We need a 50 kVA class diesel generator in a weatherproof, silenced canopy for our hire customers: building sites, farms and small works that need temporary power or cover for mains failures. Their load peaks at about 45 kVA at 0.8 power factor, 230/400 V, 50 Hz. It should run an 8-hour shift at three-quarters of that load without refuelling. It stands outdoors in rain (IP23), from -15 to 40 °C, and must also start from a site changeover contact; mains is available while it waits. Sound power has to stay within the legal 97 dB(A). Customers' leads have IEC 60309 plugs: 63, 32 and 16 A five-pole and 16 A three-pole. Some wire in a fixed cable instead.

Keep it within 2.6 m long, 1.1 m wide and 1.4 m high, and under 1,400 kg with a full tank. Drivers lift it on one crane hook without a spreader, or on forks of 150 x 50 mm. Lifting parts need a factor of two against yield. The operator should find fuel, controls, stop and sockets on one long side. Fingers must not reach the belt or fan when a door is open. We keep hire sets for twenty years, so our own people must be able to repair or rewind the electrical side without waiting for a supplier.

We'll build 300 a year and want a works cost near €9,500. We're an ordinary machinery builder with machining, presses, plate and tube work, welding, paint, coil winding and electronics assembly. Foundries, forges, moulders, extruders, platers and rubber firms are all within reach.

The designer's answer:

**What the load asks of the engine**

A 45 kVA peak leads to the next usual rating, 50 kVA: 50,000 / (√3 × 400) = 72 A and, at 0.8 power factor, 40 kW. With about 4.5 kW lost in the alternator, the shaft must give 44.5 kW.

I choose a bought 46 kW, 3.3 L turbocharged three-cylinder engine at 1,500 rpm. An unblown engine at about 0.7 MPa mean pressure would need 46,000 / (0.7 × 12.5) = 5,260 cm³. In proportion it would add some 220 kg and break the mass limit.

**Fitting it into 2.6 x 1.1 x 1.4 m**

| Choice | Alternative at the limits | Decision |
|---|---|---|
| Fuel | A tank beside the engine, 1.2 m long and 0.6 m high, adds 121 mm: 1,096 mm wide, with one side's doors blocked | Tank in the base, under the engine |
| Silencer | On the roof: 1,250 + 20 + 200 = 1,470 mm | Crosswise behind the radiator |
| Alternator | Two bearings need a separate coupling and alignment | One bearing; the engine carries the other end |
| Lifting | Four corner eyes need a sling, and a spreader to clear the canopy | One eye in a trough between two roofs |

Alternator, engine, fan and radiator stand in line. Air enters at the alternator end, passes the engine and radiator, and leaves through the roof. A bulkhead behind the radiator keeps hot air out of the engine room. The 466 mm bay beyond it holds the silencer.

Filler, sockets, controls and stop button are on the control side. The controls have a window in their door.

**An alternator that we can rewind**

A bought alternator would save work but leave us dependent on its maker. I make a brushless four-pole machine with standard SAE 3 housing and SAE 11.5 disc connections. Two 1.5 mm spring-steel discs carry the torque. The free end runs in one 40 x 90 x 23 mm sealed bearing, whose outer ring can slide as the shaft warms.

The phase copper is 2 paths × 4 wires of 1.4 mm = 12.3 mm², so 72 A gives 5.8 A/mm². The 25 mm² feeder runs at 2.9 A/mm².

The exciter's field core is four 10 mm plates of unannealed C45. It keeps some magnetism, from which the voltage builds up without a battery feed. The estimated 50 mT in its gap needs testing.

The regulator and controller boards are also ours. The regulator is potted, so it is replaced whole.

**Fuel for a shift**

Inside, the tank is 552 x 746 mm. Fuel stops 211 mm above the floor, which gives 87 L and leaves air for expansion. The pickup ends 23.5 mm above the floor, so 187.5 mm, or 77 L, is usable. At an estimated 8.2 L/h this lasts 9.4 h. A separate draw-off ends 4 mm above the floor, to drain water and sludge.

**Lifting without crushing the canopy**

I budget 1,055 kg without fuel. Fuel adds 87 × 0.84 = 73 kg, and I round the lift load up to 12 kN.

The 5 mm S235 trough is 157 mm wide and 101 mm deep. With the hook at mid-span its stress is 12,000 × 950 / 4 / 26,000 = 110 MPa, a factor of 2.1. Two posts lead the pull into the base, where 12 mm tapped plates between gussets take the bolts.

Two 200 x 70 x 3 mm tubes take the forks and leave 194 x 64 mm inside. With 6 kN at mid-span, each bends at 6,000 × 822 / 4 / 42,000 = 29 MPa.

**Air in, noise kept in**

The inlet grilles have 260 holes of 6.1 cm², or 0.16 m². An estimated 1.2 m³/s enters at 7.5 m/s. Louvres and lined ducts turn the air and absorb sound.

Foam 25 mm thick lines the doors and the intake end. Mineral fibre board lines the discharge bay and the roof over the exhaust.

The silencer has three chambers and stands on a closed 60 x 80 mm section from wall to wall. The engine fires at 3 × 1,500 / 120 = 37.5 Hz. The estimated rocking frequency is 63 Hz, but sway at about 17 Hz is crossed during starting, where the strain in the bearer has to be measured.

**Making 300 a year**

The cost aim rules out press tools for the canopy. Laser cutting and folding need no dedicated tools, and the same 2 mm sheet serves most panels. Laminations are different: a 250 mm stator core takes 500 sheets, or 150,000 a year, which justifies a die.

| Pieces | Material | Process and its demands |
|---|---|---|
| Base rails, ribs, bearers | S235, 4 mm | Laser, fold, weld, powder coat; reliefs at folds |
| Canopy, doors, tank, control box | DC01, mostly 2 mm | Laser, fold, weld; powder coat; captive nuts where the back is closed |
| Fork tubes, silencer bearer | S235 box | Saw, then weld |
| Alternator frame | S235 tube and rings | Weld, stress-relieve, then bore and face |
| Adaptor, end shield | Cast iron | Sand cast; cast windows, turned spigots |
| Rotor fan | A356 | Sand cast with tapered blades, turned, balanced |
| Shaft, hub | C45 | Turn; mill the shaft's keyway and grind its bearing seat; broach the hub's keyway |
| Main cores, exciter rotor | M400-50A | Stamp and stack |
| Windings | Copper | Wind and varnish |
| Stop cup, filler pocket, controller case | ASA, HDPE, PC-ABS V0 | Injection mould; draft and even walls |
| Terminal boards | G10 | Saw, drill, pocket |
| Exhaust pipes | S235 tube | Saw or bend, weld, heat-resistant paint |

The moulds are hard to recover at this volume, so their cost must be spread over the product's life.

**What we buy**

Engine, radiator, mounts, battery, breakers, sockets, latches, hinges, hoses, bearing and bellows are bought. A 1 kW coolant heater and a charger use site mains while the set waits. The controller has a remote-start input. An M50 gland under the output studs grips a fixed cable.

**Order of assembly**

1. Weld and coat the base, then fit tank and mounts.
2. Build the alternator and bolt it to the engine. The disc screws go in through the adaptor's air windows.
3. Lower the power unit onto its mounts.
4. Add radiator, guards, battery, heater, exhaust and bulkhead.
5. Fit control box, lifting frame, side panels, silencer and sockets.
6. Finish the wiring, then close with doors, roofs and end panels.
7. Fill, test insulation, magnetise the exciter once and run on a load bank.

**Check against the brief**

| Target | Verdict |
|---|---|
| 45 kVA, 230/400 V, 50 Hz | Rated 50 kVA; only 1.5 kW of engine margin at 40 kW; to be tested |
| 8 h | Met on estimated consumption: 9.4 h; confirm on load |
| 2.6 x 1.1 x 1.4 m | Met: 2,280 x 975 x 1,252 mm; about 1,312 high with the rain flap open |
| 1,400 kg full | Met by estimate: 1,166 + 73 = 1,239 kg; the mass without fuel is 11% over my budget |
| Hook, factor 2 | Beam 2.1, also at the 12.2 kN that 1,239 kg weighs; it falls to two at 12.9 kN, or 1,311 kg, so the first set must be weighed before it is lifted; eye, posts, feet, welds and level hanging need a proof lift |
| Forks 150 x 50, factor 2 | They fit; bending has a factor of 235 / 29 = 8, local tine pressure to be tested |
| IP23; -15 to 40 °C | IP23 missed: a 12.5 mm ball passes the 25 mm grille holes and the gap round the tail pipe. Inlets and roof outlet need finer mesh, whose drag must be allowed for in the cooling, and the gap must be made smaller without stopping the rain flap. The floor drains keep the ball out: they are 12 mm wide, and the 14 mm overflow hose leaves 6 mm free in its 20 mm drain. Spray, cold-start and cooling tests needed |
| Remote start | Input provided; to be tested |
| 97 dB(A) | To be tested |
| Four sockets, fixed cable | Met: the fixed cable has a gland, four studs and, as the set's own wires take six screws on the earth bar, a seventh for its earth wire |
| Operator's items on one side | Met |
| Fingers | Missed: the belt runs 17 mm behind the guard's 8 mm slots, for which ISO 13857 asks 20 mm, and the 12 mm gaps round the moving engine would need 100 mm. The slots must narrow to 6 mm, with their drag allowed for, and the gaps need an overlapping collar; then a probe test |
| Own repairs | Met for windings and board replacement; bought devices remain standard spares. Twenty years' life isn't shown: bearing life, corrosion and fatigue of the lifting frame have to be worked out |
| €9,500 | Not costed, and a priced parts list is needed before release; folded sheet, one alternator bearing and standard bought parts serve it |

Two other weak spots remain. A short circuit across the phase that feeds the regulator starves the excitation, and its current soon fades, so the breakers must trip on the first surge, which I estimate at 700 A. A 63 A type C breaker is sure to trip at once only from 10 × 63 = 630 A. I use type B, sure to trip at 5 × 63 = 315 A; the smaller ones stay type C, at 10 × 32 = 320 A or less. The main breaker, which alone guards the fixed cable, is a generator type with its magnetic trip at 320 A, or 384 A with 20% tolerance. Large motors may trip either at starting, so the buyer must still name the largest, and the surge needs a short-circuit test. The battery sits partly behind the stop button's post and must be drawn out endwise.

The model that follows still has the wide grille holes and the gap round the tail pipe. They hold up its release, as with them the set can't be sold as IP23. So does the belt guard, until fingers can't reach through it.

design.py (build123d, millimetres) builds the pieces and their assembly, and ends with product, the parts list, where each made piece names the folder of its shop programs. Its other words: bodies: what moves as one, the first standing still; joins: how the copies of a body hold; joints: a tree, each at 0 in the pose drawn; stops: copies that meet at the end of a range; loops: pins that close a linkage; couples: gears, screws, belts and cables; followers: pushed along until they touch; springs: their two ends; order: each copy with the way it comes from, and how far; show: about six seconds of the product at work; yearly: how many are made in a year; spec: the ratings, loads, sizes and flows of such a product; drives: what moves each axis; tools: tool points with their payload; harnesses: wires and cables with their ends, holds and runs, cut to length; fills: oil, gas, sand, potting or vacuum in a vessel, not drawn; tolerances: datums, sizes and fits that matter, by piece. Part 1 of 14:

FILE: design.py
"""50 kVA canopied diesel generator set: 230/400 V, 50 Hz at 1500 rpm.

x runs from the intake end to the radiator end, the control side is -y, the floor is z = 0.
Engine and alternator pieces have their origin on the crank axis, in the face of the flywheel housing.
"""
import math
from collections import defaultdict, namedtuple

from build123d import *


# ---- Main sizes
LENGTH, HALF, HEIGHT, DECK = 2170, 475, 1250, 300
THIN, SHEET, PLATE, HEAVY, FOAM = 1.5, 2, 4, 8, 25
EDGE_BREAK = 0.3  # brushed onto the cut edges that a hand meets; with edge=0 a piece is as the laser leaves it

# ---- Base
WEB_Y, RAIL_TOP, LEDGE, FOOT_START = 411, 205, 50, 45
BUMPER_OUT, BUMPER_HEEL, BUMPER_TOP, BUMPER_R = 55, 21, 255, 32
TOW_XS, TOW_Z, TOW_D, TOW_RING_D = (80, LENGTH - 80), 60, 60, 96
FORK_XS, FORK_Z, FORK_W, FORK_H, FORK_WALL, FORK_HALF = (567, 1347), 117, 200, 70, 3, 450
RIB_XS, RIB_HOLE_Z = (293, LENGTH - 293), 112
CHANNEL_RIB_XS, CHANNEL_RIB_W = (243, LENGTH - 243), 106
ANCHOR_XS, ANCHOR_Y = (563, LENGTH - 563), 440
DRAIN_HOLE, FUEL_DRAIN = (1165, 116), (945, 90)
END_PLATE_BOTTOM, EARTH_STUD, CABLE_ENTRY, GROMMET_D = 150, (-210, 253), (-320, 234), 50
FLOOR_Z = FORK_Z + FORK_H / 2 + THIN
RAIN_HOLE_D, OVERFLOW_HOLE_D, RAIN_HOLE_IN, ENGINE_BAY_DRAIN_X = 12, 20, 40, 1570  # IP23 keeps out a 12.5 ball; the overflow hose fills the wider hole
BEARER_W, BEARER_Z, BEARER_HALF = 100, 280, 465
ALTERNATOR_BEARER_X, ENGINE_BEARER_X, RADIATOR_BEARER_X = 470, 1328, 1650
MOUNT_Y, MOUNT_D, MOUNT_H = 250, 75, 50

# ---- Fuel tank: 87 litres of fuel under 8 of air
TANK_X0, TANK_X1, TANK_HALF, TANK_BOTTOM, TANK_TOP = 676, 1232, 375, 44, 276
CRADLE_GAP, CRADLE_LIP, TANK_BOLT_YS, TANK_PAD_YS, TANK_PAD_T = 8, 32, (-190, 300), (-250, 250), 8
LID_Z, BAFFLE_X = TANK_TOP + SHEET, 1060
SENDER_AT, PICKUP_AT, RETURN_AT, VENT_AT = (925, 300), (1208, -146), (1010, 290), (1025, 345)
STANDPIPE_L, ULLAGE, BLEED_D, SEALING_RING, DRAW_OFF_D, DRAW_OFF_GAP = 222, 19, 1.5, (28, 1.5), 16, 4
BREATHER_AT, BREATHER_SCREW = (VENT_AT[0], 425, 760), 22
NECK_X, NECK_Z, NECK_L, FILL_Y, FILL_FALL, FILL_D, FILL_HOLE = 1208, 298, 122, -345, 5, 38, 56

# ---- Canopy
GAP, JAMB, STOP, WALL_TOP, DOOR_HEAD = 3, 31, 18, 1193, 1150
FOOT_FLANGE, FOOT_BOLT, TAB, TAB_BOLT = 35, 22, 28, 17
CORNER_X, SOCKET_X0, POST_X0, POST_X1 = 100, 651, 915, 1072
OPENING, CONTROL_OPENING = 503, SOCKET_X0 - CORNER_X
INTAKE_X, DISCHARGE_X, POST_X = POST_X0 - OPENING, POST_X1 + OPENING, (POST_X0 + POST_X1) / 2
CHAMFER, DRIP, DRIP_Z, ROOF_SCREW_Z = 53, 8, 1151, 1172
ROOF_IN = HEIGHT - SHEET
ROOF_STUD_YS, ROOF_STUD_HOLE = (-140, 140), 8
ROOF_SEAL, ROOF_GAP = (12, 3), 2  # a seal's width and thickness, and what the studs' flanges let it be squeezed to
ROOF_SEAT = ROOF_IN - ROOF_GAP
ROOF_INSET, HEADER_INSET = 20, 29
SOCKET_ROOF_XS, DISCHARGE_ROOF_XS = (680, 892), (1613, 1885, LENGTH - ROOF_INSET)
END_HALF, END_RAIL_H, END_STOP = 303, 100, 48
END_MID_Z = (DECK + ROOF_SEAT) / 2
END_PANEL_H = ROOF_SEAT - DECK - 2 * (END_RAIL_H + GAP)
PLUG_Y, PLUG_Z, PLUG_HOLE, END_RAIL_BOLT = 274, 326, 28, 25
END_BOLT_YS, PANEL_BOLT_INSET, POST_BOLT_ZS = (362, 408), 75, (420, 725, 1030)
GRILLE_HOLE, GRILLE_CORNER, GRILLE_PITCH = 25, 4, 30
END_GRILLE_ZS, SIDE_GRILLE_X, SIDE_GRILLE_ZS = (562, 736), 209, (489, 879)
ROOF_GRILLE_AT, ROOF_BOW_X, ROOF_LINING_HALF = (1930, 0), 477, 410
ROOF_BLANKS = ((1700, 1900, -360, -75), (1915, 2080, 240, 360))  # x and y of the unpierced roof over the exhaust's joint and round the tail pipe
HATCH_X, HATCH_D = 1640, 100  # over the radiator's cap
END_DUCT, END_DUCT_Z, END_LOUVRE_ZS = (444, 130, 400), 650, (520, 600, 680, 760)  # wide, deep, high
SIDE_DUCT, SIDE_DUCT_Z, SIDE_LOUVRE_ZS = (316, 160, 640), 685, (440, 530, 820, 910)
BEAM_T, EYE_T, POST_FOOT_T, POST_BOLT_X, POST_BOLT_IN = 5, 12, 6, 38, 27
POST_GUSSET_X = POST_BOLT_X + 20
BONDING_SCREWS = ((31, -1, 420), (1802, -1, 420), (74, 1, 764))  # x, side, z
DISCHARGE_STUD = (1802, 420)  # x, z

# ---- Doors
DOOR_Z, DOOR_H, DOOR_DEPTH, SEAL_W, SEAL_T = 726, 842, 24, 15, 10
HINGE_ZS, HINGE_OUT, LEAF_T = (-308, 308), 6.5, 2.5
FRAME_LEAF_HOLES, DOOR_LEAF_HOLES = ((-17, -23.5), (-17, 23.5)), ((22, -10), (22, 10), (64, 0))
LATCH_IN, CONTROL_LATCH_Z, LATCH_PIVOT, LATCH_GASKET = 64, -26, 8, 1
CAM_Y, CAM_HALF, CAM_T, CAM_RAMP, SPINDLE_SQUARE, SPINDLE_THREAD = JAMB + SHEET, 13, 6, (26, 10), 7, 9
LATCH_RIVETS = [(x, z) for x in (-57, 27) for z in (-52, 52)]
DOOR_STUD, JAMB_STUD = (50, 0), (9, -230)  # x, z of the earth strap's ends
WINDOW, WINDOW_LAP, WINDOW_T, TAPE_T = (218, 536, 843, 1073), 10, 4, 1.1

# ---- Sockets, emergency stop, rating plate and filler
WELL_X, WELL_Z, WELL_W, WELL_H, WELL_DEPTH, WELL_RIM = 782, 751, 154, 620, 115, 30
WELL_SCREWS = [(x, z) for x in (-95, 95) for z in (-328.5, -109.5, 109.5, 328.5)]
WELL_COVER_SCREW, WELL_STUD, SOCKET_BACK = 292, (52, -300), 24
Socket = namedtuple("Socket", "z flange holes shroud bore circle poles pin depth collar length ring key")
SOCKETS = {  # IEC 60309 panel sockets
    "16A3": Socket(970, 62, 47, 43.5, 37.9, 17.5, 3, 5, 37, 54, 52, 70, 3.5),
    "16A5": Socket(832, 75, 60, 56.1, 48.8, 26.5, 5, 5, 37, 67, 52, 84, 4.9),
    "32A5": Socket(694, 80, 64, 63.4, 55.6, 30.3, 5, 6, 45, 75, 58, 96, 6.5),
    "63A5": Socket(546, 106, 85, 69.5, 61.5, 36.5, 5, 8, 67, 86, 84, 106, 6),
}
STOP_AT, STOP_SCREW, STOP_DEPTH, STOP_TRAVEL, CUP_MOUTH, CUP_FLOOR = (POST_X, 988), 39.5, 33, 5, 43, 34
CUP_ROOT, CUP_HOLE = 1.5, 96  # the fillet under the cup's flange, and the post's hole, which clears it
RATING_Z, RATING_W, RATING_H, RATING_T, RATING_RIVET = 858, 142, 134, 1, (63, 60)
POCKET_AT, POCKET_W, POCKET_H, POCKET_DEPTH, MOULDED = (1980, 632), 184, 250, 115, 3
POCKET_SCREWS = [(s * x, z) for s in (-1, 1) for x, z in ((62, 114), (86, 0), (62, -114))]
FILLER_DEPTH, FILLER_DROP, FILLER_PCD = 58, 41, 76

# ---- Engine, with an SAE 3 housing and an SAE 11.5 flywheel
SAE_X, CRANK_Z = 800, 520
SAE_BORE, SAE_PCD, SAE_OD, DISC_D, DISC_PCD, DISC_DEPTH = 409.6, 428.6, 451, 352.4, 333.4, 39.6
BLOCK_X0, BLOCK_X1, BLOCK_HALF, SKIRT_HALF, SKIRT_Z, BLOCK_TOP, HEAD_TOP, CASE_X1 = 150, 580, 100, 135, -60, 345, 445, 630
BORE, STROKE, CYLINDER_PITCH = 105, 127, 115
CYLINDER_XS, CYCLE_ANGLES = [250 + k * CYLINDER_PITCH for k in range(3)], (240, 480, 0)  # crank degrees since each has fired
THROW, ROD_L, CROWN, JOURNAL_D, CRANK_PIN, GUDGEON_D, NOSE_D = STROKE / 2, 215, 65.5, 76, (64, 40), 36, 44
VALVE_X, VALVE_SEAT, VALVE_TIP, VALVE_STEM_D, SPRING_SEAT, SPRING_L, GAS_PORT = 25, 350, 476, 8, 432, 36, 34
VALVE_PEAKS, LOBE, ROCKER_Y, ROCKER_NOSE, PUSHROD_Y = (470, 250), (17, 10, 13.5), 48, 6, 82  # inlet, exhaust; base radius, nose radius, its offset
TIMING_MODULE, TIMING_TEETH, GEAR_X, RING_GEAR = 2, {"Crank gear": 30, "Idler gear": 45, "Cam gear": 60, "Pump gear": 60}, (583, 601), (3, 129)
GEAR_SEAT_D, GEAR_KEY = 25, 6
CASE_OUTLINE = ((-110, -70, 30), (110, -70, 30), (254, 165, 50), (254, 272, 60), (90, 340, 30), (-110, 340, 20))
PAD_X, PAD_Y, PAD_BOLTS = ENGINE_BEARER_X - SAE_X, 150, [(x, z) for x in (-26, 26) for z in (0, 60)]
FOOT_DROP = CRANK_Z - BEARER_Z - MOUNT_H
BELT_X, BELT_W, BELT_T = 665, 20, 4
CRANK_PULLEY, FAN_PULLEY, CHARGING_PULLEY = (0, 0, 170), (0, 240, 136), (-215, 275, 68)  # y, z, diameter
FAN_X, FAN_D = 750, 457
TURBO, COMPRESSOR_X, TURBINE_X, ELBOW_X, ELBOW_TOP = (-220, 207), 215, 295, 385, 314
STARTER = (-205, 40)
AIR_CLEANER = (-10, 420)  # x, z
THERMOSTAT_Y, PUMP_INLET_Y, HOSE_X0, HOSE_D = -50, 215, 625, 38
HEATER_VALVE, HEATER_TAP = (602, 398), (168, 290)  # x, z
ELBOW_STAY_X, ELBOW_STAY_ZS = 400, (112, 305)
LIFT_PUMP, INJECTION_PUMP, SOLENOID_X = (452, -182, 55, 162), (180, 205), 442  # x, y, foot, top; y, z
FUEL_FILTER, OIL_FILTER, RETURN_TAIL, OIL_COCK = (250, 170, 190, 325), (240, 195, -40, 130), (535, 235, 225), (115, -180)
FUEL_FILTER_D, OIL_FILTER_D, FILTER_HEAD, AIR_BOX = 80, 94, 28, (-60, 221)
OIL_SENDER, COOLANT_SENDER = (335, 110), (548, 420)  # x, z
FUEL_HOSE, DRAIN_HOSE, SHORT_TAIL, DRAIN_Y, DRAIN_RISE, DRAIN_RUN_Z = (14, 8), (19, 12), 22, 392, 14, 184
COCK_L, COCK_KEY_D, DRAIN_BORE, DRAIN_BEND, DRAIN_LEANS = 30, 15, 9, 67, (35, 0)

# ---- Cooling, guards and exhaust
RADIATOR_X0, RADIATOR_X1, RADIATOR_HALF, CORE_HALF, CORE_Z0, CORE_Z1, HEADER_TANK = 1610, 1690, 283, 263, 490, 1010, 56
TOP_HOSE, BOTTOM_HOSE = (-110, CORE_Z1 + HEADER_TANK / 2), (235, CORE_Z0 - HEADER_TANK / 2)
SHROUD_X, SHROUD_BOLT_X, SHROUD_BOLT_ZS = 1545, 1623, (560, 940)
LEG_BOLT_X, LEG_BOLT_ZS, LEG_FOOT_XS, LEG_FOOT_Y = 1666, (530, 760), (1628, 1672), 312
LEG_FLANGE, LEG_STAY_Y, LEG_STAY_ZS = 47, 318, (500, 760)
GUARD_X, GUARD_Y, GUARD_TOP, GUARD_BOTTOM, GUARD_SIDE = 1438, RADIATOR_HALF + SHEET + THIN, 1003, 418, (560, 900)
GUARD_SCREW_X, GUARD_SCREW_ZS, SLOT, SLOT_WEB = 1565, (600, 860), (34, 8), 4
ENGINE_ROOM, GUARD_STRAP_X, GUARD_STRAP_SCREW = 12, 1490, 16  # the room that the guards leave the engine on its mounts
CHARGING_GUARD, CHARGING_GUARD_Y, CHARGING_GUARD_SCREWS = (1420, 1500, 696, 889), -325, ((1533, 725), (1533, 855))
BULKHEAD_X, BULKHEAD_BOLT_Y, BULKHEAD_BOLT_ZS, BULKHEAD_FOOT_YS = 1700, 454, (400, 750, 1100), (-250, 0, 250)
FILL_Z = NECK_Z + (BULKHEAD_X - NECK_X) * math.tan(math.radians(FILL_FALL))  # where the filler hose passes the bulkhead
RADIATOR_SEAL_T = 15  # squeezed by a third
EXHAUST_D, EXHAUST_WALL, EXHAUST_BEND, LAGGING, LAGGING_LAP, EXHAUST_Z = 60, 3, 90, 10, 34, 1125
FLANGE_W, FLANGE_BOLT, FLANGE_T, FLANGE_STUD, GASKET_T = 96, 36, 10, 26, 1.5
EXHAUST_X, EXHAUST_Y, EXHAUST_FOOT = SAE_X + ELBOW_X, TURBO[0], CRANK_Z + ELBOW_TOP + GASKET_T
BELLOWS_X, BELLOWS_L, LINK_LAGGING_L, EXHAUST_JOINT_X = 1305, 360, 70, 1790
BELLOWS_CUFF, BELLOWS_WAVES, BELLOWS_RISE, COLLAR_SCREW = 20, 32, 8, 68
SILENCER_X, SILENCER_D, SILENCER_Y0, SILENCER_Y1, SILENCER_BAFFLE_YS = 1973, 200, -340, 180, (-120, 50)
SILENCER_Z, TRANSFER_TUBE, TRANSFER_HOLE_D, WEEP_HOLE = 1000, (-50, 130), 8, (165, 4)  # a tube's ends from its baffle; the weep hole's y and diameter
TAIL_Y, TAIL_DROP, TAIL_TOP = 300, 50, 1240
SILENCER_SCREW_X, SILENCER_SCREW_Z = 28, 925
SADDLE_Z, SADDLE_YS, SADDLE_W, SADDLE_FOOT, SADDLE_BOLT = 855, (-290, 120), 120, 40, (46, 18)
SILENCER_BEARER, BEARER_WALL, BEARER_PLATE_T = (60, 80), 3, 6  # wide, high

# ---- Battery, heater and loom rail
BATTERY_AT, BATTERY = (1034, -308), (278, 175, 175)  # EN 50342 low case LB3, which passes between the sill and the starter
BATTERY_POST_X, BATTERY_POST_Y, BATTERY_LID, TRAY_H, CLAMP_STUD, CLAMP_H = 112, -60, 158, 16, 26, 15
BATTERY_LEDGE, HOLD_DOWN_AT, HOLD_DOWN_BLOCK, HOLD_DOWN_H, HOLD_DOWN_T = (8, 10.5), (163, 20), (28, 50), 12, 5  # the case's foot ledge, deep and high
HEATER_AT, HEATER_D, HEATER_H, HEATER_FLOOR, HEATER_BOLT_ZS, HEATER_GLAND = (1415, -405, 400), 64, 150, 42, (20, 110), (0, 44, 30)
HEATER_HOSE_Z, HEATER_HOSE_HOLE, RETURN_LEG_X, RETURN_RUN_Z, FORMED_BEND = HEATER_AT[2] - 72, 28, 1332, 570, 32
BRACKET_X, BRACKET_BOLT_XS, BRACKET_Y, BRACKET_EDGES, ISOLATOR_AT = 1372, (1305, 1345), -398, (-424, -374), (1336, -352, 585)
LOOM_RAIL, LOOM_ANGLE, LOOM_Y, LOOM_Z, LOOM_STAY_XS, LOOM_STAY_W, LOOM_STAY_T = (900, 1400), (30, 22), -310, 627, (1165, 1304), 30, 6
FEED_FUSE_X, FEED_FUSE = 922, (40, 16, 18)

# ---- Alternator: four poles, 48 slots, 14 conductors a slot in two paths
FRAME_X0, FRAME_X1, FRAME_OD, FRAME_BORE, RING_OD, RING_T, RING_PCD, RING_BORE, RING_PLAY = -530, -130, 355.6, 344, 404, 14, 380, 354, 0.4
CORE_X0, CORE_X1, CORE_OD, STATOR_BORE, AIR_GAP, SLOTS, SLOT_TOP, TOOTH = -455, -205, 320, 210, 1.5, 48, 131, 6.8
LANDS, LAND_W, LAND_ANGLE, CORE_PIN = 8, 24, 22.5, (10, 16)
CORE_PIN_ANGLES = (LAND_ANGLE, 180 - LAND_ANGLE)
TOOTH_TIP, SLOT_WEDGE, LINER_T, LINER_CUFF, END_WINDING, END_WINDING_R = 1.5, (7, 2), 0.25, 4, 58, 142
LINER_CREASE, LINER_SEAM = 0.5, 0.2
POLES, POLE_W, POLE_ROOT, POLE_NECK, SHOE_W, POLE_WRAP, COIL_BUILD, COIL_WEDGE_L = 4, 65, 44, 81, 122, 0.5, 25, 200
POLE_COLLAR, COIL_CLEAR, LEAD_BUSH_T = 0.5, 1.5, 1.5
DAMPER_D, DAMPER_R, DAMPER_ANGLES, DAMPER_T, SUPPORT_D, SUPPORT_Y = 6, 97, (-21, -7, 7, 21), 4, 8, 21
CORE_SEAT, DRIVE_SEAT, EXCITER_SEAT, SHOULDER_X, SHRINK = 60, 55, 50, -100, 0.07
KEY, KEY_X, KEY_DEPTH, KEYWAY_DEPTH, SHOULDER_D = (110, 16, 10), -35, 6, 4.3, 70
ROTOR_FAN_D, ROTOR_FAN_BLADES, ROTOR_FAN_PLATE = 310, 11, 6
HUB_X0, HUB_D, HUB_FLANGE_D, HUB_FLANGE_T, HUB_PCD, DISC_T, DISCS = -36, 86, 136, 20, 110, 1.5, 2
HUB_X1, DISC_BORE, HUB_PILOT_L, HUB_PILOT_PLAY = DISC_DEPTH - DISCS * DISC_T, 80, 6, 0.05
ADAPTOR_FLANGE, ADAPTOR_R, ADAPTOR_WALL, ADAPTOR_RING, THROAT_R, SPIGOT_L, SPIGOT_PLAY = 14, 200, 10, 27, 125, 5, 0.1
WINDOW_X, WINDOW_ANGLES, SCREEN_LAP, SCREEN_SLOT, SCREEN_ANGLE, SCREEN_SCREW_ANGLE = (-98, -28), (12, 78), 3, (62, 8), 88, 83
SCREEN_X, SCREEN_SLOT_ANGLES = (WINDOW_X[0] - SCREEN_LAP, WINDOW_X[1] + SCREEN_LAP), [s * angle for s in (-1, 1) for angle in range(15, 76, 4)]
EXCITER_X0, EXCITER_X1, EXCITER_OD, EXCITER_D, EXCITER_GAP, EXCITER_POLES, EXCITER_SLOTS = -577, -537, 210, 130, 0.8, 8, 24
EXCITER_PLATE_T = 10
RECTIFIER_X, RECTIFIER_T, RECTIFIER_HUB, DIODE_R, DIODE_SCREW, DIODE_BODY = -500, 10, 84, 62, 22, (32, 22, 12)
BEARING_X, BEARING, JOURNAL_FIT, HOUSING_PLAY, CIRCLIP = -624, (40, 90, 23), 0.01, 0.03, (37.5, 1.85)  # 6308 on k5, sliding in G7; groove to DIN 471
CREEP_RING_X, CREEP_RING_CORD, CREEP_GROOVE = BEARING_X + 7, 3, (4, 2.4)  # the O-ring that keeps the outer ring from turning; its groove, wide and deep
SHIELD_FACE, SHIELD_END, INLET_PCD, CAP_PCD, EXCITER_PCD, CENTRE_HOLE = -552, -634, 346, 108, 197, 7
TERMINAL_X0, TERMINAL_X1, TERMINAL_HALF, TERMINAL_TOP, STUDS_X, SHELF_Y, SHELF_Z, SHELF_W = -505, -205, 120, 310, -370, -10, 200, 50
LEAD_HOLE_X, LEAD_HOLE_D, LEAD_ANGLE, REGULATOR_AT, REGULATOR, LIFTING_LUG_X = -479, 42, 22, (-285, 245), (120, 80), -185
STUD_PITCH, BOARD_BOLT, TERMINAL_BOARD, STUD_SINK, STUD_POCKET = 35, 76, (170, 44, 20), 14, (20, 13.2, 4.5)

# ---- Control box
BOX_X0, BOX_X1, BOX_Z0, BOX_Z1, BOX_FRONT, BOX_BACK, BOX_LIP, BOX_SPLIT = 150, 600, 420, 1110, -398, -228, 25, 830
BOX_X, BOX_BOLT_Y, BOX_BOLT_ZS, STAND_TOP = (BOX_X0 + BOX_X1) / 2, -375, (480, 740), 770
BOX_STAY_XS, BOX_STAY_Y = (BOX_X0 + 40, BOX_X1 - 40), -375
CONTROLLER_AT, CONTROLLER, BEZEL_T, CONTROLLER_CUTOUT, CONTROLLER_DEPTH = (354, 962), (212, 150), 10, (184, 132), 28
BEZEL_ARCH, DISPLAY_AT, DISPLAY, BOARD_Z, BOARD_T = (8, 1000), (0, 23), (68, 34), -4, 1.6
KEYS = [(-70 + 28 * k, -45, 16) for k in range(6)] + [(x, -17, 11) for x in (-70, 70)] + [
    (-63 + x, 25 + y, 8) for x, y in ((0, 0), (12, 0), (-12, 0), (0, 12), (0, -12))]
BEZEL_SCREW, BEZEL_WALL, CONTROLLER_BOARD, BOARD_CORNER = (99, 55), 2.5, (178, 126), 3
BOARD_SCREWS = [(x, y) for x in (-82, 0, 82) for y in (-57, 57)] + [(x, -17) for x in (-46, 46)]
Plug = namedtuple("Plug", "what at turn nets")  # pluggable terminals at 5.08 pitch; a pin without a net keeps live ones apart
CONTROLLER_PLUGS = {
    "J1": Plug("battery and engine", (-42, -55), 0, ("+12V", "GND", "STOP", "FUEL", "CRANK", "D+", "OIL", "COOLANT", "LEVEL", "GND", "REMOTE", "GND")),
    "J2": Plug("alternator volts", (79, 22), 90, ("V1", "", "V2", "", "V3", "", "N")),
    "J3": Plug("alternator amps", (57, -55), 0, ("CT1", "CT2", "CT3", "GND")),
}
REGULATOR_PLUG = Plug("stator tap and exciter field", (-53, 0), 270, ("TAP", "", "STAR", "", "F+", "", "F-"))
ROCKER_AT, PANEL_LOCK_AT, LOCK_CAM_Z = (512, 961), (556, 961), 13
PANEL_HINGE, PANEL_HINGE_ZS, COVER_SCREW_ZS = (BOX_X0 + 7, BOX_FRONT - 8), (880, 1060), (445, 805)

# ---- Switchgear
POWER_X, BRIDGE_Y, BRIDGE_Z0, BRIDGE_Z1, BRIDGE_HALF, BRIDGE_FOOT = 265, -335, 494, 765, 88, 26
OUTPUT_Z, MAIN_BREAKER_Z, TRANSFORMER_Z, FEEDER_Z = 510, 635, 730, 815
MAIN_BREAKER, MAIN_POLE, BREAKER_SCREW, TOGGLE_TRAVEL, CLAMP_DEPTH = (100, 130, 60), 25, (25, 55), 16, 18
LINK_W, LINK_T, TRANSFORMER, TRANSFORMER_SCREW = 14, 3, (100, 36, 52), (25, 24)
RAIL_H, POLE, BRANCH_AT, CONTROL_RAIL_Z, CONTROL_RAIL_L, RAIL_SCREW_IN = 15, 18, (446, 720), 975, 370, 12
BRANCHES = (("Residual current breaker", 4), ("Breaker 63 A", 3), ("Breaker 32 A", 3), ("Breaker 16 A", 3), ("Breaker 16 A single", 1))
FUSES = (("L", 10), ("L1", 2), ("L2", 2), ("L3", 2), ("B+", 2), ("B+", 16))  # what feeds each, and its amps
CHARGER_W, RELAY_W, TERMINAL_WAYS, TERMINAL_PITCH, END_CLAMP_W = 72, 30, 19, 6, 6
NEUTRAL_BAR_AT, EARTH_BAR_AT, BAR, BAR_PITCH, INSULATOR_H = (480, 590), (469, 470), (20, 10), 22, 25
FLOOR_GROMMET, SOCKET_GROMMETS, LOOM_GROMMET = (400, -275), ((-310, 530), (-310, 620)), (-280, 870)
LOAD_GLAND_AT, LOAD_GLAND_D, LOAD_GLAND_THREAD = (POWER_X, -362), 50, 10
TIE_H, TIE_SLOT, LACING_D, LACING_BEND, LACING_DROP = 6, (3, 7), 5, 8, 14
FEEDER_TIE_OUT, FEEDER_TIE_Z, SOCKET_TIE_OUT, SOCKET_TIE_AT = 85, 785, 46, (718, 578)
SOCKET_GLAND_D = 34

# ---- Standard parts
ACROSS_FLATS = {4: 7, 5: 8, 6: 10, 8: 13, 10: 16, 12: 18}
BOLT_HEAD, NUT_H = {6: 4, 8: 5.3, 10: 6.4, 12: 7.5}, {4: (3.2, 5), 5: (4.7, 6.2), 6: (5.2, 7), 8: (6.8, 9.2), 10: (8.4, 11.4), 12: (10.8, 14.4)}
PAN_HEAD, BUTTON_HEAD = {2.9: (5.5, 2.4), 4: (8, 3.1), 5: (9.5, 3.7), 6: (12, 4.6)}, {5: (9.5, 2.75, 3), 6: (10.5, 3.3, 4)}

# ======================================================================================================================
# Modelling features. Those that return nothing work on the part that is being built.
# A section across X is given in (y, z), across Y in (x, z), across Z in (x, y).
# ======================================================================================================================
ADD, CUT = Mode.ADD, Mode.SUBTRACT
PX, NX, PY, NY, UP, DOWN = (1, 0, 0), (-1, 0, 0), (0, 1, 0), (0, -1, 0), (0, 0, 1), (0, 0, -1)
WAYS = {"X": PX, "Y": PY, "Z": UP}
SIDES = (-1, 1)


def plane(axis, at):
    return {"X": Plane.YZ.offset(at), "Y": Plane.XZ.offset(-at), "Z": Plane.XY.offset(at)}[axis]


def facing(at, out, across=None):
    """A place whose z points along out."""
    return Location(Plane(at, x_dir=across or (PY if abs(Vector(out).X) > 0.9 else PX), z_dir=out))


def polar(radius, angle):
    return radius * math.cos(math.radians(angle)), radius * math.sin(math.radians(angle))


def circle_of(count, diameter, start=None):
    """Points on a pitch circle, astride the centre line unless the first angle is given."""
    return [polar(diameter / 2, (180 / count if start is None else start) + k * 360 / count) for k in range(count)]


def corners(u, v):
    return [(a * u, b * v) for a in SIDES for b in SIDES]


def spaced(count, pitch):
    """Places in a row, about its middle."""
    return [(k - (count - 1) / 2) * pitch for k in range(count)]


def rounded_wire(points, radii, closed):
    """Straight lines through points, with a tangent arc at each corner that has a radius."""
    runs, edges = [], []
    for k, (point, radius) in enumerate(zip(points, radii)):
        if radius and (closed or 0 < k < len(points) - 1):
            a, b = (points[k - 1] - point).normalized(), (points[(k + 1) % len(points)] - point).normalized()
            half = math.acos(a.dot(b)) / 2
            reach, rise = radius / math.tan(half), radius / math.sin(half) - radius
            runs.append((point + a * reach, point + (a + b).normalized() * rise, point + b * reach))
        else:
            runs.append((point,))
    for run, after in zip(runs, runs[1:] + [runs[0] if closed else None]):
        if len(run) == 3:
            edges.append(Edge.make_three_point_arc(*run))
        if after and (after[0] - run[-1]).length > 1e-6:
            edges.append(Edge.make_line(run[-1], after[0]))
    return Wire(edges)


def outline(*points):
    """A face through corners (u, v) or (u, v, radius)."""
    return Face(rounded_wire([Vector(*p[:2]) for p in points], [p[2] if len(p) > 2 else 0 for p in points], True))


def symmetric(*half):
    """A face from the corners of its half at positive u."""
    return outline(*half, *[(-p[0], *p[1:]) for p in reversed(half) if p[0]])


def rect(u0, u1, v0, v1, radius=0):
    return outline((u0, v0, radius), (u1, v0, radius), (u1, v1, radius), (u0, v1, radius))


def pad(wide, high, radius=0, at=(0, 0)):
    return rect(at[0] - wide / 2, at[0] + wide / 2, at[1] - high / 2, at[1] + high / 2, radius)


def disc(diameter, at=(0, 0)):
    return Face(Wire.make_circle(diameter / 2, Plane((at[0], at[1], 0))))


def around(count, face, start=0):
    return [face.rotate(Axis.Z, start + k * 360 / count) for k in range(count)]


def gear(module, teeth):
    """A spur gear with a tooth on the first axis. Its flanks are arcs through three points of the involute."""
    pitch, pressure, backlash = module * teeth / 2, math.radians(20), 0.15
    base, root, tip = pitch * math.cos(pressure), pitch - 1.25 * module, pitch + module

    def flank(k, s):
        rolls = [(r, math.acos(min(base / r, 1))) for r in (root, pitch, tip)]
        half = (math.pi * module / 2 - backlash) / (2 * pitch) + math.tan(pressure) - pressure
        return [polar(r, k * 360 / teeth + s * math.degrees(half - math.tan(roll) + roll)) for r, roll in rolls]

    return Face(Wire([edge for k in range(teeth) for edge in (
        Edge.make_three_point_arc(*flank(k, -1)), Edge.make_line(flank(k, -1)[2], flank(k, 1)[2]),
        Edge.make_three_point_arc(*flank(k, 1)[::-1]), Edge.make_line(flank(k, 1)[0], flank(k + 1, -1)[0]))]))


def prism(axis, shape, start, end, holes=(), mode=ADD):
    """Sketches shape, less its holes, across an axis and extrudes it from start to end."""
    with BuildSketch(plane(axis, start)) as section:
        add(shape)
        if holes:
            add(list(holes), mode=CUT)
    extrude(section.sketch, amount=end - start, dir=WAYS[axis], mode=mode)


def drafted(shape, start, end, draft=1, mode=ADD):
    """A prism along Z that narrows from start to end by the draft, in degrees."""
    with BuildSketch(plane("Z", start)) as section:
        add(shape)
    extrude(section.sketch, amount=end - start, taper=draft, mode=mode)


def grille(middle, columns, rows, edge, blanks=()):
    """Pierces a sheet with a field of square holes, but for those in blanks. middle is a place on its outside, where their edges are broken."""
    with BuildPart(mode=Mode.PRIVATE) as hole:
        prism("Z", pad(GRILLE_HOLE, GRILLE_HOLE, GRILLE_CORNER), -SHEET, 0)
        if edge:
            drafted(pad(GRILLE_HOLE + 2 * edge, GRILLE_HOLE + 2 * edge, GRILLE_CORNER + edge), 0, -edge, 45)
    field = [middle * Pos(u, v) for u in spaced(columns, GRILLE_PITCH) for v in spaced(rows, GRILLE_PITCH)]
    add([at * hole.part for at in field if not any(x0 < at.position.X < x1 and y0 < at.position.Y < y1 for x0, x1, y0, y1 in blanks)], mode=CUT, clean=False)


def break_edges(sheet, t, edge):
    """Chamfers the cut edges of a sheet of thickness t, on both its sides."""
    normals = defaultdict(list)
    for face in sheet.faces():
        for side in face.edges():
            normals[side].append(face.normal_at(side @ 0.5))
    if edge:
        chamfer([side for side, pair in normals.items() if pair[0].dot(pair[-1]) < 0.999 and abs(side.length - t) > 0.001], edge)


def block(x0, x1, y0, y1, z0, z1, mode=ADD):
    prism("Z", rect(x0, x1, y0, y1), z0, z1, mode=mode)


def turned(profile, at=(0, 0, 0), way=UP, mode=ADD):
    """Revolves corners (along, radius) or (along, radius, fillet) about the axis through at."""
    with BuildSketch(Plane(at, x_dir=way, z_dir=PY if abs(way[1]) < 0.5 else PX)) as section:
        add(outline(*profile))
    revolve(section.sketch, Axis(at, way), mode=mode)


def pipe(points, bend, diameter, bore=0, mode=ADD):
    """Sweeps a round section along straights and bends. A corner may give its own radius."""
    path = rounded_wire([Vector(p[:3]) for p in points], [p[3] if len(p) > 3 else bend for p in points], False)
    with BuildSketch(Plane(points[0], z_dir=Vector(points[1][:3]) - Vector(points[0]))) as section:
        Circle(diameter / 2)
        if bore:
            Circle(bore / 2, mode=CUT)
    sweep(section.sketch, path, mode=mode)


def folded_section(line, t):
    """Sheet that lies left of line (right of it if t is negative). Inner bend radii are one thickness unless a corner gives its own."""
    points = [Vector(*p[:2]) for p in line]
    ways = [(b - a).normalized() for a, b in zip(points, points[1:])]
    near, far = [], []
    for corner, point, a, b in zip(line, points, ways[:1] + ways, ways + ways[-1:]):
        across = point + Vector(-a.Y - b.Y, a.X + b.X) * (t / (1 + a.dot(b)))
        turn, inner = a.cross(b).Z * t, corner[2] if len(corner) > 2 else abs(t)
        radii = (0, 0) if abs(turn) < 1e-9 else (inner + abs(t), inner) if turn > 0 else (inner, inner + abs(t))
        near.append((point.X, point.Y, radii[0]))
        far.append((across.X, across.Y, radii[1]))
    return outline(*near, *reversed(far))


def fold(axis, line, start, end, t=SHEET):
    """A folded sheet of one section from start to end."""
    prism(axis, folded_section(line, t), start, end)


def flange(axis, line, start, end, t=SHEET):
    """A flange along a part of an edge, with a relief at each end. line runs from the wall over the edge to the tip."""
    edge = Vector(*line[1][:2])
    back = (Vector(*line[0]) - edge).normalized()
    deep, thick = back * 2.5 * abs(t), Vector(back.Y, -back.X) * t
    relief = outline(*[(p.X, p.Y) for p in (edge, edge + deep, edge + deep + thick, edge + thick)])
    prism(axis, relief, start - abs(t), end + abs(t), mode=CUT)
    fold(axis, line, start, end, t)


def pan(wide, high, depth, t=SHEET):
    """A panel on z = 0 with its four edges folded up and relieved corners."""
    u, v, relief, short = wide / 2, high / 2, 2.25 * t, t + 0.2
    with BuildPart() as panel:
        fold("Y", [(-u, depth), (-u, 0), (u, 0), (u, depth)], relief - v, v - relief, t)
        fold("X", [(-v, depth), (-v, 0), (v, 0), (v, depth)], relief - u, u - relief, t)
        prism("Z", [pad(t, high - 2 * short, at=(s * (u - t / 2), 0)) for s in SIDES]
              + [pad(wide - 2 * short, t, at=(0, s * (v - t / 2))) for s in SIDES], relief, depth)
    return panel.part


def flat(axis, shape, start, end, holes=(), name=None):
    """A piece of one thickness, with the holes of its fastenings if it is named."""
    with BuildPart() as piece:
        prism(axis, shape, start, end, holes)
        screw_holes(name)
    return piece.part


def hose(points, bend, diameter, bore):
    with BuildPart() as piece:
        pipe(points, bend, diameter, bore)
    return piece.part


def hexagon(across_flats, at=(0, 0)):
    return outline(*[(at[0] + u, at[1] + v) for u, v in circle_of(6, across_flats / math.cos(math.radians(30)), 0)])


def screw_holes(name):
    """Cuts the holes that the list of fastenings gives this piece."""
    if HOLES.get(name):
        add([Solid.make_cylinder(d / 2, depth, Plane(at, z_dir=way)) for at, way, d, depth in sorted(HOLES[name])], mode=CUT)


# ======================================================================================================================
# Parts list: what each piece is, and where its copies stand
# ======================================================================================================================
PIECES, PLACES = {}, defaultdict(list)
S235, DC01, LINING = "mild steel S235", "steel DC01", ("foam", "black foam")
HOT_LINING = ("ceramic fibre board", "black fabric")
BASE, BASE_SHEET, CANOPY = (S235, "#14161e paint"), (DC01, "#14161e paint"), (DC01, "#cfcfc3 paint")
CANOPY_PLATE, GUARD, HOT = (S235, CANOPY[1]), (DC01, "#26282d paint"), (S235, "#b9bcc0 paint")
MACHINE, MACHINE_SHEET, IRON = (S235, "#1b1c1f paint"), (DC01, "#1b1c1f paint"), ("cast iron", "#1b1c1f paint")
CORE, WINDING = ("electrical steel M400-50A", "steel"), ("copper winding", "copper")
OUTDOOR_PLASTIC, CASE_PLASTIC = ("ASA", "#202124 plastic"), ("PC-ABS V0", "#35353c plastic")
ENGINE = "diesel engine, 3 cylinders 105 x 127, turbocharged, 46 kW at 1500 rpm, 12 V, with fan, filters and air cleaner"
RADIATOR = "aluminium radiator 526 x 520, 26 kW, with pressure cap"
HINGE, LATCH = "stainless strap hinge 76 x 103", "stainless folding T-handle cam latch with key lock"
STOP_BUTTON, MAIN = "emergency stop button 22 mm, latching, twist to release", "moulded-case circuit breaker 4 pole 80 A 400 V 18 kA, generator type with magnetic trip at 320 A"
PANEL_PIN, PANEL_LOCK, RAIN_CAP = "weld-on pin hinge 10 x 60", "quarter-turn cam lock 19 mm", "exhaust rain cap 60 mm with clamp"
BLOCK_HEATER, BALL_VALVE = "coolant heater 230 V 1000 W with thermostat and thermal fuse", "ball valve M16x1.5 with hose tail 16"
DRAIN_COCK = "quarter-turn drain cock M16x1.5 taper, with hose tail 12"
HERE, POWER_UNIT = Location(), Pos(SAE_X, 0, CRANK_Z)


def place(name, places):
    """Adds copies of a piece, and gives their names."""
    first = len(PLACES[name])
    PLACES[name] += places
    return every(name)[first:]


def every(*names):
    return [f"{name}-{k + 1}" for name in names for k in range(len(PLACES[name]))]


def place_of(copy):
    name, _, number = copy.rpartition("-")
    return PLACES[name][int(number) - 1]


def spot(frame, point):
    return tuple(round(v, 4) for v in (frame * Pos(*point)).position)


def heading(frame, way):
    return tuple(round(v, 6) for v in (frame * Pos(*way)).position - frame.position)


def made(name, stuff, *places):
    PIECES[name] = {"folder": name.lower().replace(" ", "_").replace("-", "_"), "material": stuff[0], "finish": stuff[1]}
    place(name, list(places) or [HERE])


def bought(name, what, finish, grams, *places, **words):
    PIECES[name] = {"bought": what, "finish": finish, "grams": grams, **words}
    place(name, list(places) or [HERE])


def thread(d, pitch, start, end, male=False):
    return {"male": male, "d": d, "pitch": pitch, "from": start, "to": end}


# ---- Base and tank
MOUNT_XS = (ALTERNATOR_BEARER_X, ENGINE_BEARER_X)
ENDS = (HERE, Pos(LENGTH, 0, 0) * Rot(0, 0, 180))
# A door's frame: origin on the skin at the hinge line, x toward the latch, y inward. Control door first, then round the set.
DOORS = [facing((x + way * GAP / 2, side * HALF, DOOR_Z), (0, 0, -way * side), (way, 0, 0))
         for x, way, side in ((CORNER_X, 1, -1), (DISCHARGE_X, -1, -1), (DISCHARGE_X, -1, 1), (INTAKE_X, 1, 1))]
DOOR_NAMES = ("control", "engine", "service", "alternator")
DOOR_COPIES = ("Control door-1", "Door-1", "Door-2", "Door-3")
# An opening's frame: origin on the floor under its middle, y inward.
OPENINGS = [Pos(x, side * HALF, 0) * Rot(0, 0, 90 + 90 * side) for x, side in (
    (CORNER_X + CONTROL_OPENING / 2, -1), (POST_X1 + OPENING / 2, -1), (POST_X1 + OPENING / 2, 1), (INTAKE_X + OPENING / 2, 1))]
POSTS = [Pos(POST_X, s * HALF, 0) * Rot(0, 0, 90 + 90 * s) for s in SIDES]
LID_PORTS = [Pos(*at, LID_Z) for at in (SENDER_AT, PICKUP_AT, RETURN_AT, VENT_AT)]
DRAIN_PORT = facing((FUEL_DRAIN[0], TANK_HALF, FUEL_DRAIN[1]), PY)
BOSS_D, BOSS_H, PORT_D, PORT_L, FINE, RELIEF = 35, 12, 20, 10, 1.5, (17.7, 3)
NIPPLE_L, NIPPLE_THREAD, NIPPLE_FLATS, NIPPLE_BORE, PLUG_D, PLUG_L, PLUG_HOLE_L = 54, 13, 27, 12, 16, 14, 20
PORT_THREAD = [thread(PORT_D, FINE, (0, 0, 0), (0, 0, -PORT_L), True)]
ON_RING = Pos(0, 0, BOSS_H + SEALING_RING[1])
SPOUT = Pos(NECK_X, FILL_Y, NECK_Z) * Rot(0, -FILL_FALL, 0)
DRAIN_ELBOWS = [Pos(DRAIN_HOLE[0], s * DRAIN_Y, DRAIN_HOLE[1]) * Rot(0, lean, 90 - 90 * s) for s, lean in zip(SIDES, DRAIN_LEANS)]
made("Front rail", BASE)
made("Rear rail", BASE)
made("Front tray side", BASE)
made("Rear tray side", BASE)
made("Intake end plate", BASE)
made("Radiator end plate", BASE, ENDS[1])
made("End ledge", BASE, *ENDS)
made("Bumper", BASE, *[end * Pos(0, s * (HALF + WEB_Y) / 2, 0) for end in ENDS for s in SIDES])
made("Tow ring", BASE, *[facing((x, s * (WEB_Y + PLATE), TOW_Z), (0, s, 0)) for s in SIDES for x in TOW_XS])
made("Fork tube", BASE, *[Pos(x, 0, FORK_Z) for x in FORK_XS])
made("Plate rib", BASE, *[Pos(x, -HALF, 0) for x in RIB_XS])
made("Channel rib", BASE, *[Pos(x, HALF, 0) for x in CHANNEL_RIB_XS])
made("Tray gusset", BASE, *[post * Pos(s * POST_GUSSET_X, 0, 0) for post in POSTS for s in SIDES])
made("Post backing plate", BASE, *POSTS)
made("Tray stop plate", BASE, *[Pos(BULKHEAD_X + SHEET + PLATE / 2, s * HALF, 0) * Rot(0, 0, 90 + 90 * s) for s in SIDES])
made("Cross bearer", BASE, *[Pos(x, 0, BEARER_Z) for x in (*MOUNT_XS, RADIATOR_BEARER_X)])
made("Cross plate", BASE, Pos(BULKHEAD_X + SHEET, 0, 0))
made("Tank cradle", BASE_SHEET)
made("Intake floor", BASE_SHEET)
made("Radiator floor", BASE_SHEET)
made("Control door sill", BASE_SHEET, OPENINGS[0])
made("Door sill", BASE_SHEET, *OPENINGS[1:])
made("Box stand", BASE, Pos(BOX_X0, -WEB_Y, 0), Pos(BOX_X1, -WEB_Y, FLOOR_Z + STAND_TOP) * Rot(0, 180, 0))
bought("Cable entry grommet", "blind grommet 50 mm for 4 mm plate", "black rubber", 15, facing((0, *CABLE_ENTRY), NX), material="rubber EPDM")
made("Tank shell", BASE_SHEET)
made("Tank front side", BASE_SHEET)
made("Tank rear side", BASE_SHEET)
made("Tank baffle", BASE_SHEET, Pos(BAFFLE_X, 0, 0))
made("Tank lid", BASE_SHEET)
made("Tank neck", BASE)
made("Tank neck spout", BASE, SPOUT)
made("Tank draw-off pipe", (S235, "steel"))
made("Tank boss", BASE, *LID_PORTS, DRAIN_PORT)

made("Tank pad", ("rubber NBR", "black rubber"), *[Pos((TANK_X0 + TANK_X1) / 2, y, TANK_BOTTOM) for y in TANK_PAD_YS])
bought("Sealing ring", "bonded seal M20, steel with NBR lip, 1.5 thick", "zinc steel", 3, *[port * Pos(0, 0, BOSS_H) for port in (*LID_PORTS, DRAIN_PORT)])
made("Drain nipple", BASE, DRAIN_PORT * ON_RING)
PIECES["Tank boss"]["threads"] = [thread(PORT_D, FINE, (0, 0, BOSS_H), (0, 0, 0))]
PIECES["Drain nipple"]["threads"] = [thread(PORT_D, FINE, (0, 0, -RELIEF[1]), (0, 0, -NIPPLE_THREAD), True), thread(PLUG_D, FINE, (0, 0, NIPPLE_L), (0, 0, NIPPLE_L - PLUG_L))]
bought("Drain plug", "taper socket plug DIN 906 M16x1.5", "blackened steel", 12, DRAIN_PORT * ON_RING * Pos(0, 0, NIPPLE_L - 2),
       *[elbow * facing((0, WEB_Y - DRAIN_Y, 0), PY) for elbow in DRAIN_ELBOWS], threads=[thread(16, 1.5, (0, 0, 0), (0, 0, -10), True)])
bought("Fuel level sender", "fuel level sender 215 mm, M20x1.5, 10-180 ohm", "stainless steel", 180, LID_PORTS[0] * ON_RING, threads=PORT_THREAD)
bought("Fuel standpipe", "fuel standpipe 8 x 222, M20x1.5, with hose tail", "brass", 120, *[p * ON_RING for p in LID_PORTS[1:3]], threads=PORT_THREAD)
bought("Vent standpipe", "tank vent standpipe 12 x 35 with bleed hole, M20x1.5, with hose tail", "brass", 70, LID_PORTS[3] * ON_RING, threads=PORT_THREAD)
bought("Tank breather", "tank breather with gauze, mounting lug and hose tail 12", "zinc steel", 70, Pos(*BREATHER_AT))
made("Breather bracket", CANOPY_PLATE, Pos(*BREATHER_AT))
STUD_L = 26
bought("Vibration mount", "rubber-bonded vibration mount 75 x 50, two M12 studs", "black rubber", 650,
       *[Pos(x, s * MOUNT_Y, BEARER_Z) for x in MOUNT_XS for s in SIDES],
       threads=[thread(12, 1.75, (0, 0, 0), (0, 0, -STUD_L), True), thread(12, 1.75, (0, 0, MOUNT_H), (0, 0, MOUNT_H + STUD_L), True)])

# ---- Canopy
# An end wall's frame: origin in the middle of its skin, y up, z inward.
END_WALLS = [end * facing((0, 0, END_MID_Z), PX) for end in ENDS]
END_RAIL_Y = (ROOF_SEAT - DECK - END_RAIL_H) / 2
END_DUCT_AT = facing((SHEET, 0, END_DUCT_Z), PX)
SIDE_DUCT_AT = facing((SIDE_GRILLE_X, HALF - SHEET, SIDE_DUCT_Z), NY)
made("Corner post", CANOPY)
made("Intake panel", CANOPY)
made("Filler panel", CANOPY)
made("Discharge panel", CANOPY)
made("Socket panel", CANOPY)
made("Centre post", CANOPY, POSTS[1])
made("Stop button post", CANOPY, POSTS[0])
made("Post foot", CANOPY_PLATE, *POSTS)
made("Lifting beam", CANOPY_PLATE, Pos(POST_X, 0, 0))
made("Lifting eye", CANOPY_PLATE, Pos(POST_X, 0, DOOR_HEAD))
made("Control door header", CANOPY, OPENINGS[0])
made("Door header", CANOPY, *OPENINGS[1:])
made("End rail", CANOPY, *[wall * Rot(0, 0, turn) * Pos(0, END_RAIL_Y, 0) for wall in END_WALLS for turn in (180, 0)])
END_RAILS = (every("End rail")[:2], every("End rail")[2:])
made("Intake end panel", CANOPY, END_WALLS[0])
made("Radiator end panel", CANOPY, END_WALLS[1])
made("End panel lug", CANOPY, *[wall * Pos(u, v, JAMB) for wall in END_WALLS for u, v in corners(PLUG_Y, PLUG_Z)])
bought("Blanking plug", "domed blanking plug 28 mm", "#2a2a2a plastic", 3,
       *[wall * facing((u, v, 0), DOWN) for wall in END_WALLS for u, v in corners(PLUG_Y, PLUG_Z)], material="LDPE")
made("Intake roof", CANOPY)
made("Engine roof", CANOPY)
# A cross seam's frame: origin on the floor under the roof's edge, x under the roof. The end walls' seams first, then the lifting beam's.
SEAMS = [*ENDS, Pos(POST_X0 + BEAM_T, 0, 0) * Rot(0, 0, 180), Pos(POST_X1 - BEAM_T, 0, 0)]
made("Beam ledge", CANOPY, *SEAMS[2:])
SEAM_SEATS = every("End rail")[1::2] + every("Beam ledge")
made("Gable ledge", CANOPY, *[Pos(x, 0, 0) * Rot(0, 0, 90 - 90 * s) for x in ((SHEET + TAB) / 2, LENGTH - (SHEET + TAB) / 2) for s in SIDES])
bought("Roof seal", "self-adhesive closed-cell EPDM sponge strip 12 x 3, 1 m", "black rubber", 6, *SEAMS, material="foam")
bought("Coolant hatch", "blind grommet 100 mm for 2 mm sheet", "black rubber", 30, Pos(HATCH_X, 0, HEIGHT), material="rubber EPDM")
made("Roof bow", CANOPY, Pos(ROOF_BOW_X, 0, HEIGHT - SHEET))
made("End intake duct", CANOPY, END_DUCT_AT)
made("Side intake duct", CANOPY, SIDE_DUCT_AT)
made("End louvre", CANOPY, *[END_DUCT_AT * Pos(0, z - END_DUCT_Z, 0) for z in END_LOUVRE_ZS])
made("Side louvre", CANOPY, *[SIDE_DUCT_AT * Pos(0, z - SIDE_DUCT_Z, 0) for z in SIDE_LOUVRE_ZS])
made("Bulkhead", CANOPY, Pos(BULKHEAD_X, 0, 0))
bought("Bulkhead seal", "self-adhesive EPDM sponge strip 15 x 10, 1 m", "black rubber", 22, Pos(BULKHEAD_X + SHEET, 0, 0), material="foam")
bought("Filler hose grommet", "open grommet 56 mm for 2 mm sheet", "black rubber", 11, facing((BULKHEAD_X, FILL_Y, FILL_Z), NX), material="rubber EPDM")
made("Bulkhead angle", CANOPY, *[facing((BULKHEAD_X + SHEET, s * (HALF - SHEET), BULKHEAD_BOLT_ZS[1]), (0, 0, -s)) for s in SIDES])
made("End duct lining", LINING, END_DUCT_AT)
made("Side duct lining", LINING, SIDE_DUCT_AT)
made("Intake roof lining", LINING, *[Pos(ROOF_BOW_X, 0, HEIGHT - SHEET) * Rot(0, 0, turn) for turn in (0, 180)])
made("Engine roof lining", HOT_LINING, Pos(0, 0, HEIGHT - SHEET))
made("Filler panel lining", HOT_LINING)
made("Discharge panel lining", HOT_LINING)
made("Intake end lining", LINING, END_WALLS[0])
made("Radiator end lining", HOT_LINING, END_WALLS[1])
PIN_COLLAR, PIN_HOLE = 9, 18
PIN_SEATS = {  # cup-head pins are welded to the sheet through each hot lining
    "Engine roof-1": [facing((x, s * 310, ROOF_IN), DOWN) for x in (1180, 1590) for s in SIDES],
    **{panel: [facing((x, s * (HALF - SHEET), z), (0, -s, 0)) for x in (1790, 2120) for z in (500, 1060)] for s, panel in zip(SIDES, ("Filler panel-1", "Discharge panel-1"))},
    "Radiator end panel-1": [END_WALLS[1] * Pos(u, v, SHEET) for u, v in corners(170, 250)],
}
PIECES["Lining pin"] = {"bought": "cup-head insulation weld pin 2.7 x 25, head 30", "finish": "zinc steel", "grams": 4, "material": S235}
LINING_PINS = {sheet: place("Lining pin", seats) for sheet, seats in PIN_SEATS.items()}

# ---- Doors
LATCHES = [door * Pos(opening - GAP / 2 - LATCH_IN, 0, z) for door, opening, z in zip(DOORS, (CONTROL_OPENING, *[OPENING] * 3), (CONTROL_LATCH_Z, 0, 0, 0))]
HINGES = [door * Pos(0, 0, z) for door in DOORS for z in HINGE_ZS]
STAINLESS = {"material": "stainless steel 304"}
made("Control door", CANOPY, DOORS[0])
made("Door", CANOPY, *DOORS[1:])
made("Control door lining", LINING, DOORS[0])
made("Door lining", LINING, *DOORS[1:])
made("Window", ("acrylic", "clear"), DOORS[0] * Pos(0, TAPE_T, 0))
bought("Window tape", "double-sided acrylic foam tape 9 x 1.1, 1.1 m", "black rubber", 9, DOORS[0], material="foam")
bought("Control door seal", "self-adhesive EPDM sponge strip 15 x 10, 2.8 m", "black rubber", 60, DOORS[0], material="foam")
bought("Door seal", "self-adhesive EPDM sponge strip 15 x 10, 2.7 m", "black rubber", 58, *DOORS[1:], material="foam")
bought("Hinge frame leaf", HINGE, "chrome", 85, *HINGES, **STAINLESS)
bought("Hinge door leaf", HINGE, "chrome", 65, *HINGES, **STAINLESS)
BEHIND_JAMB = Pos(FRAME_LEAF_HOLES[1][0], 0, FRAME_LEAF_HOLES[1][1]) * Rot(0, 90, 0) * Pos(-DOOR_LEAF_HOLES[1][0], 0, -DOOR_LEAF_HOLES[1][1])
made("Hinge backing plate", CANOPY_PLATE, *[hinge * at for hinge in HINGES for at in (BEHIND_JAMB, HERE)])
bought("Latch pan", LATCH, "chrome", 270, *LATCHES, **STAINLESS)
bought("Latch gasket", LATCH, "black rubber", 5, *LATCHES, material="rubber EPDM")
bought("Latch lock cap", LATCH, "black plastic", 40, *LATCHES)
bought("Latch spindle", LATCH, "chrome", 55, *LATCHES, **STAINLESS, threads=[thread(6, 1, (0, CAM_Y + CAM_T, 0), (0, CAM_Y + CAM_T + SPINDLE_THREAD, 0), True)])
bought("Latch handle", LATCH, "chrome", 80, *LATCHES, **STAINLESS)
made("Latch cam", (S235, "zinc steel"), *LATCHES)

# ---- Sockets, emergency stop and filler. Their frames: x along the set, y up, z out of the control side.
WELL = facing((WELL_X, -HALF, WELL_Z), NY)
SOCKET_AT = {size: facing((WELL_X, WELL_DEPTH - HALF, row.z), NY) for size, row in SOCKETS.items()}
STOP_CUP = facing((STOP_AT[0], -HALF, STOP_AT[1]), NY)
STOP_SEAT = STOP_CUP * Pos(0, 0, -STOP_DEPTH)
RATING = facing((POST_X, -HALF, RATING_Z), NY)
POCKET = facing((POCKET_AT[0], -HALF, POCKET_AT[1]), NY)
FILLER_SEAT = Pos(0, -FILLER_DROP, -FILLER_DEPTH) * Rot(-45, 0, 0)
FILLER = POCKET * FILLER_SEAT
FILLER_SPIGOT, HOSE_GRIP, FILL_BEND = 55, 30, 162
made("Socket frame", CANOPY, WELL)
made("Socket well", CANOPY, WELL)
made("Socket well end", CANOPY, *[WELL * Pos(0, s * (WELL_H + SHEET) / 2, 0) for s in SIDES])
made("Socket cover", CANOPY, WELL * Pos(0, 0, -WELL_DEPTH - SHEET))
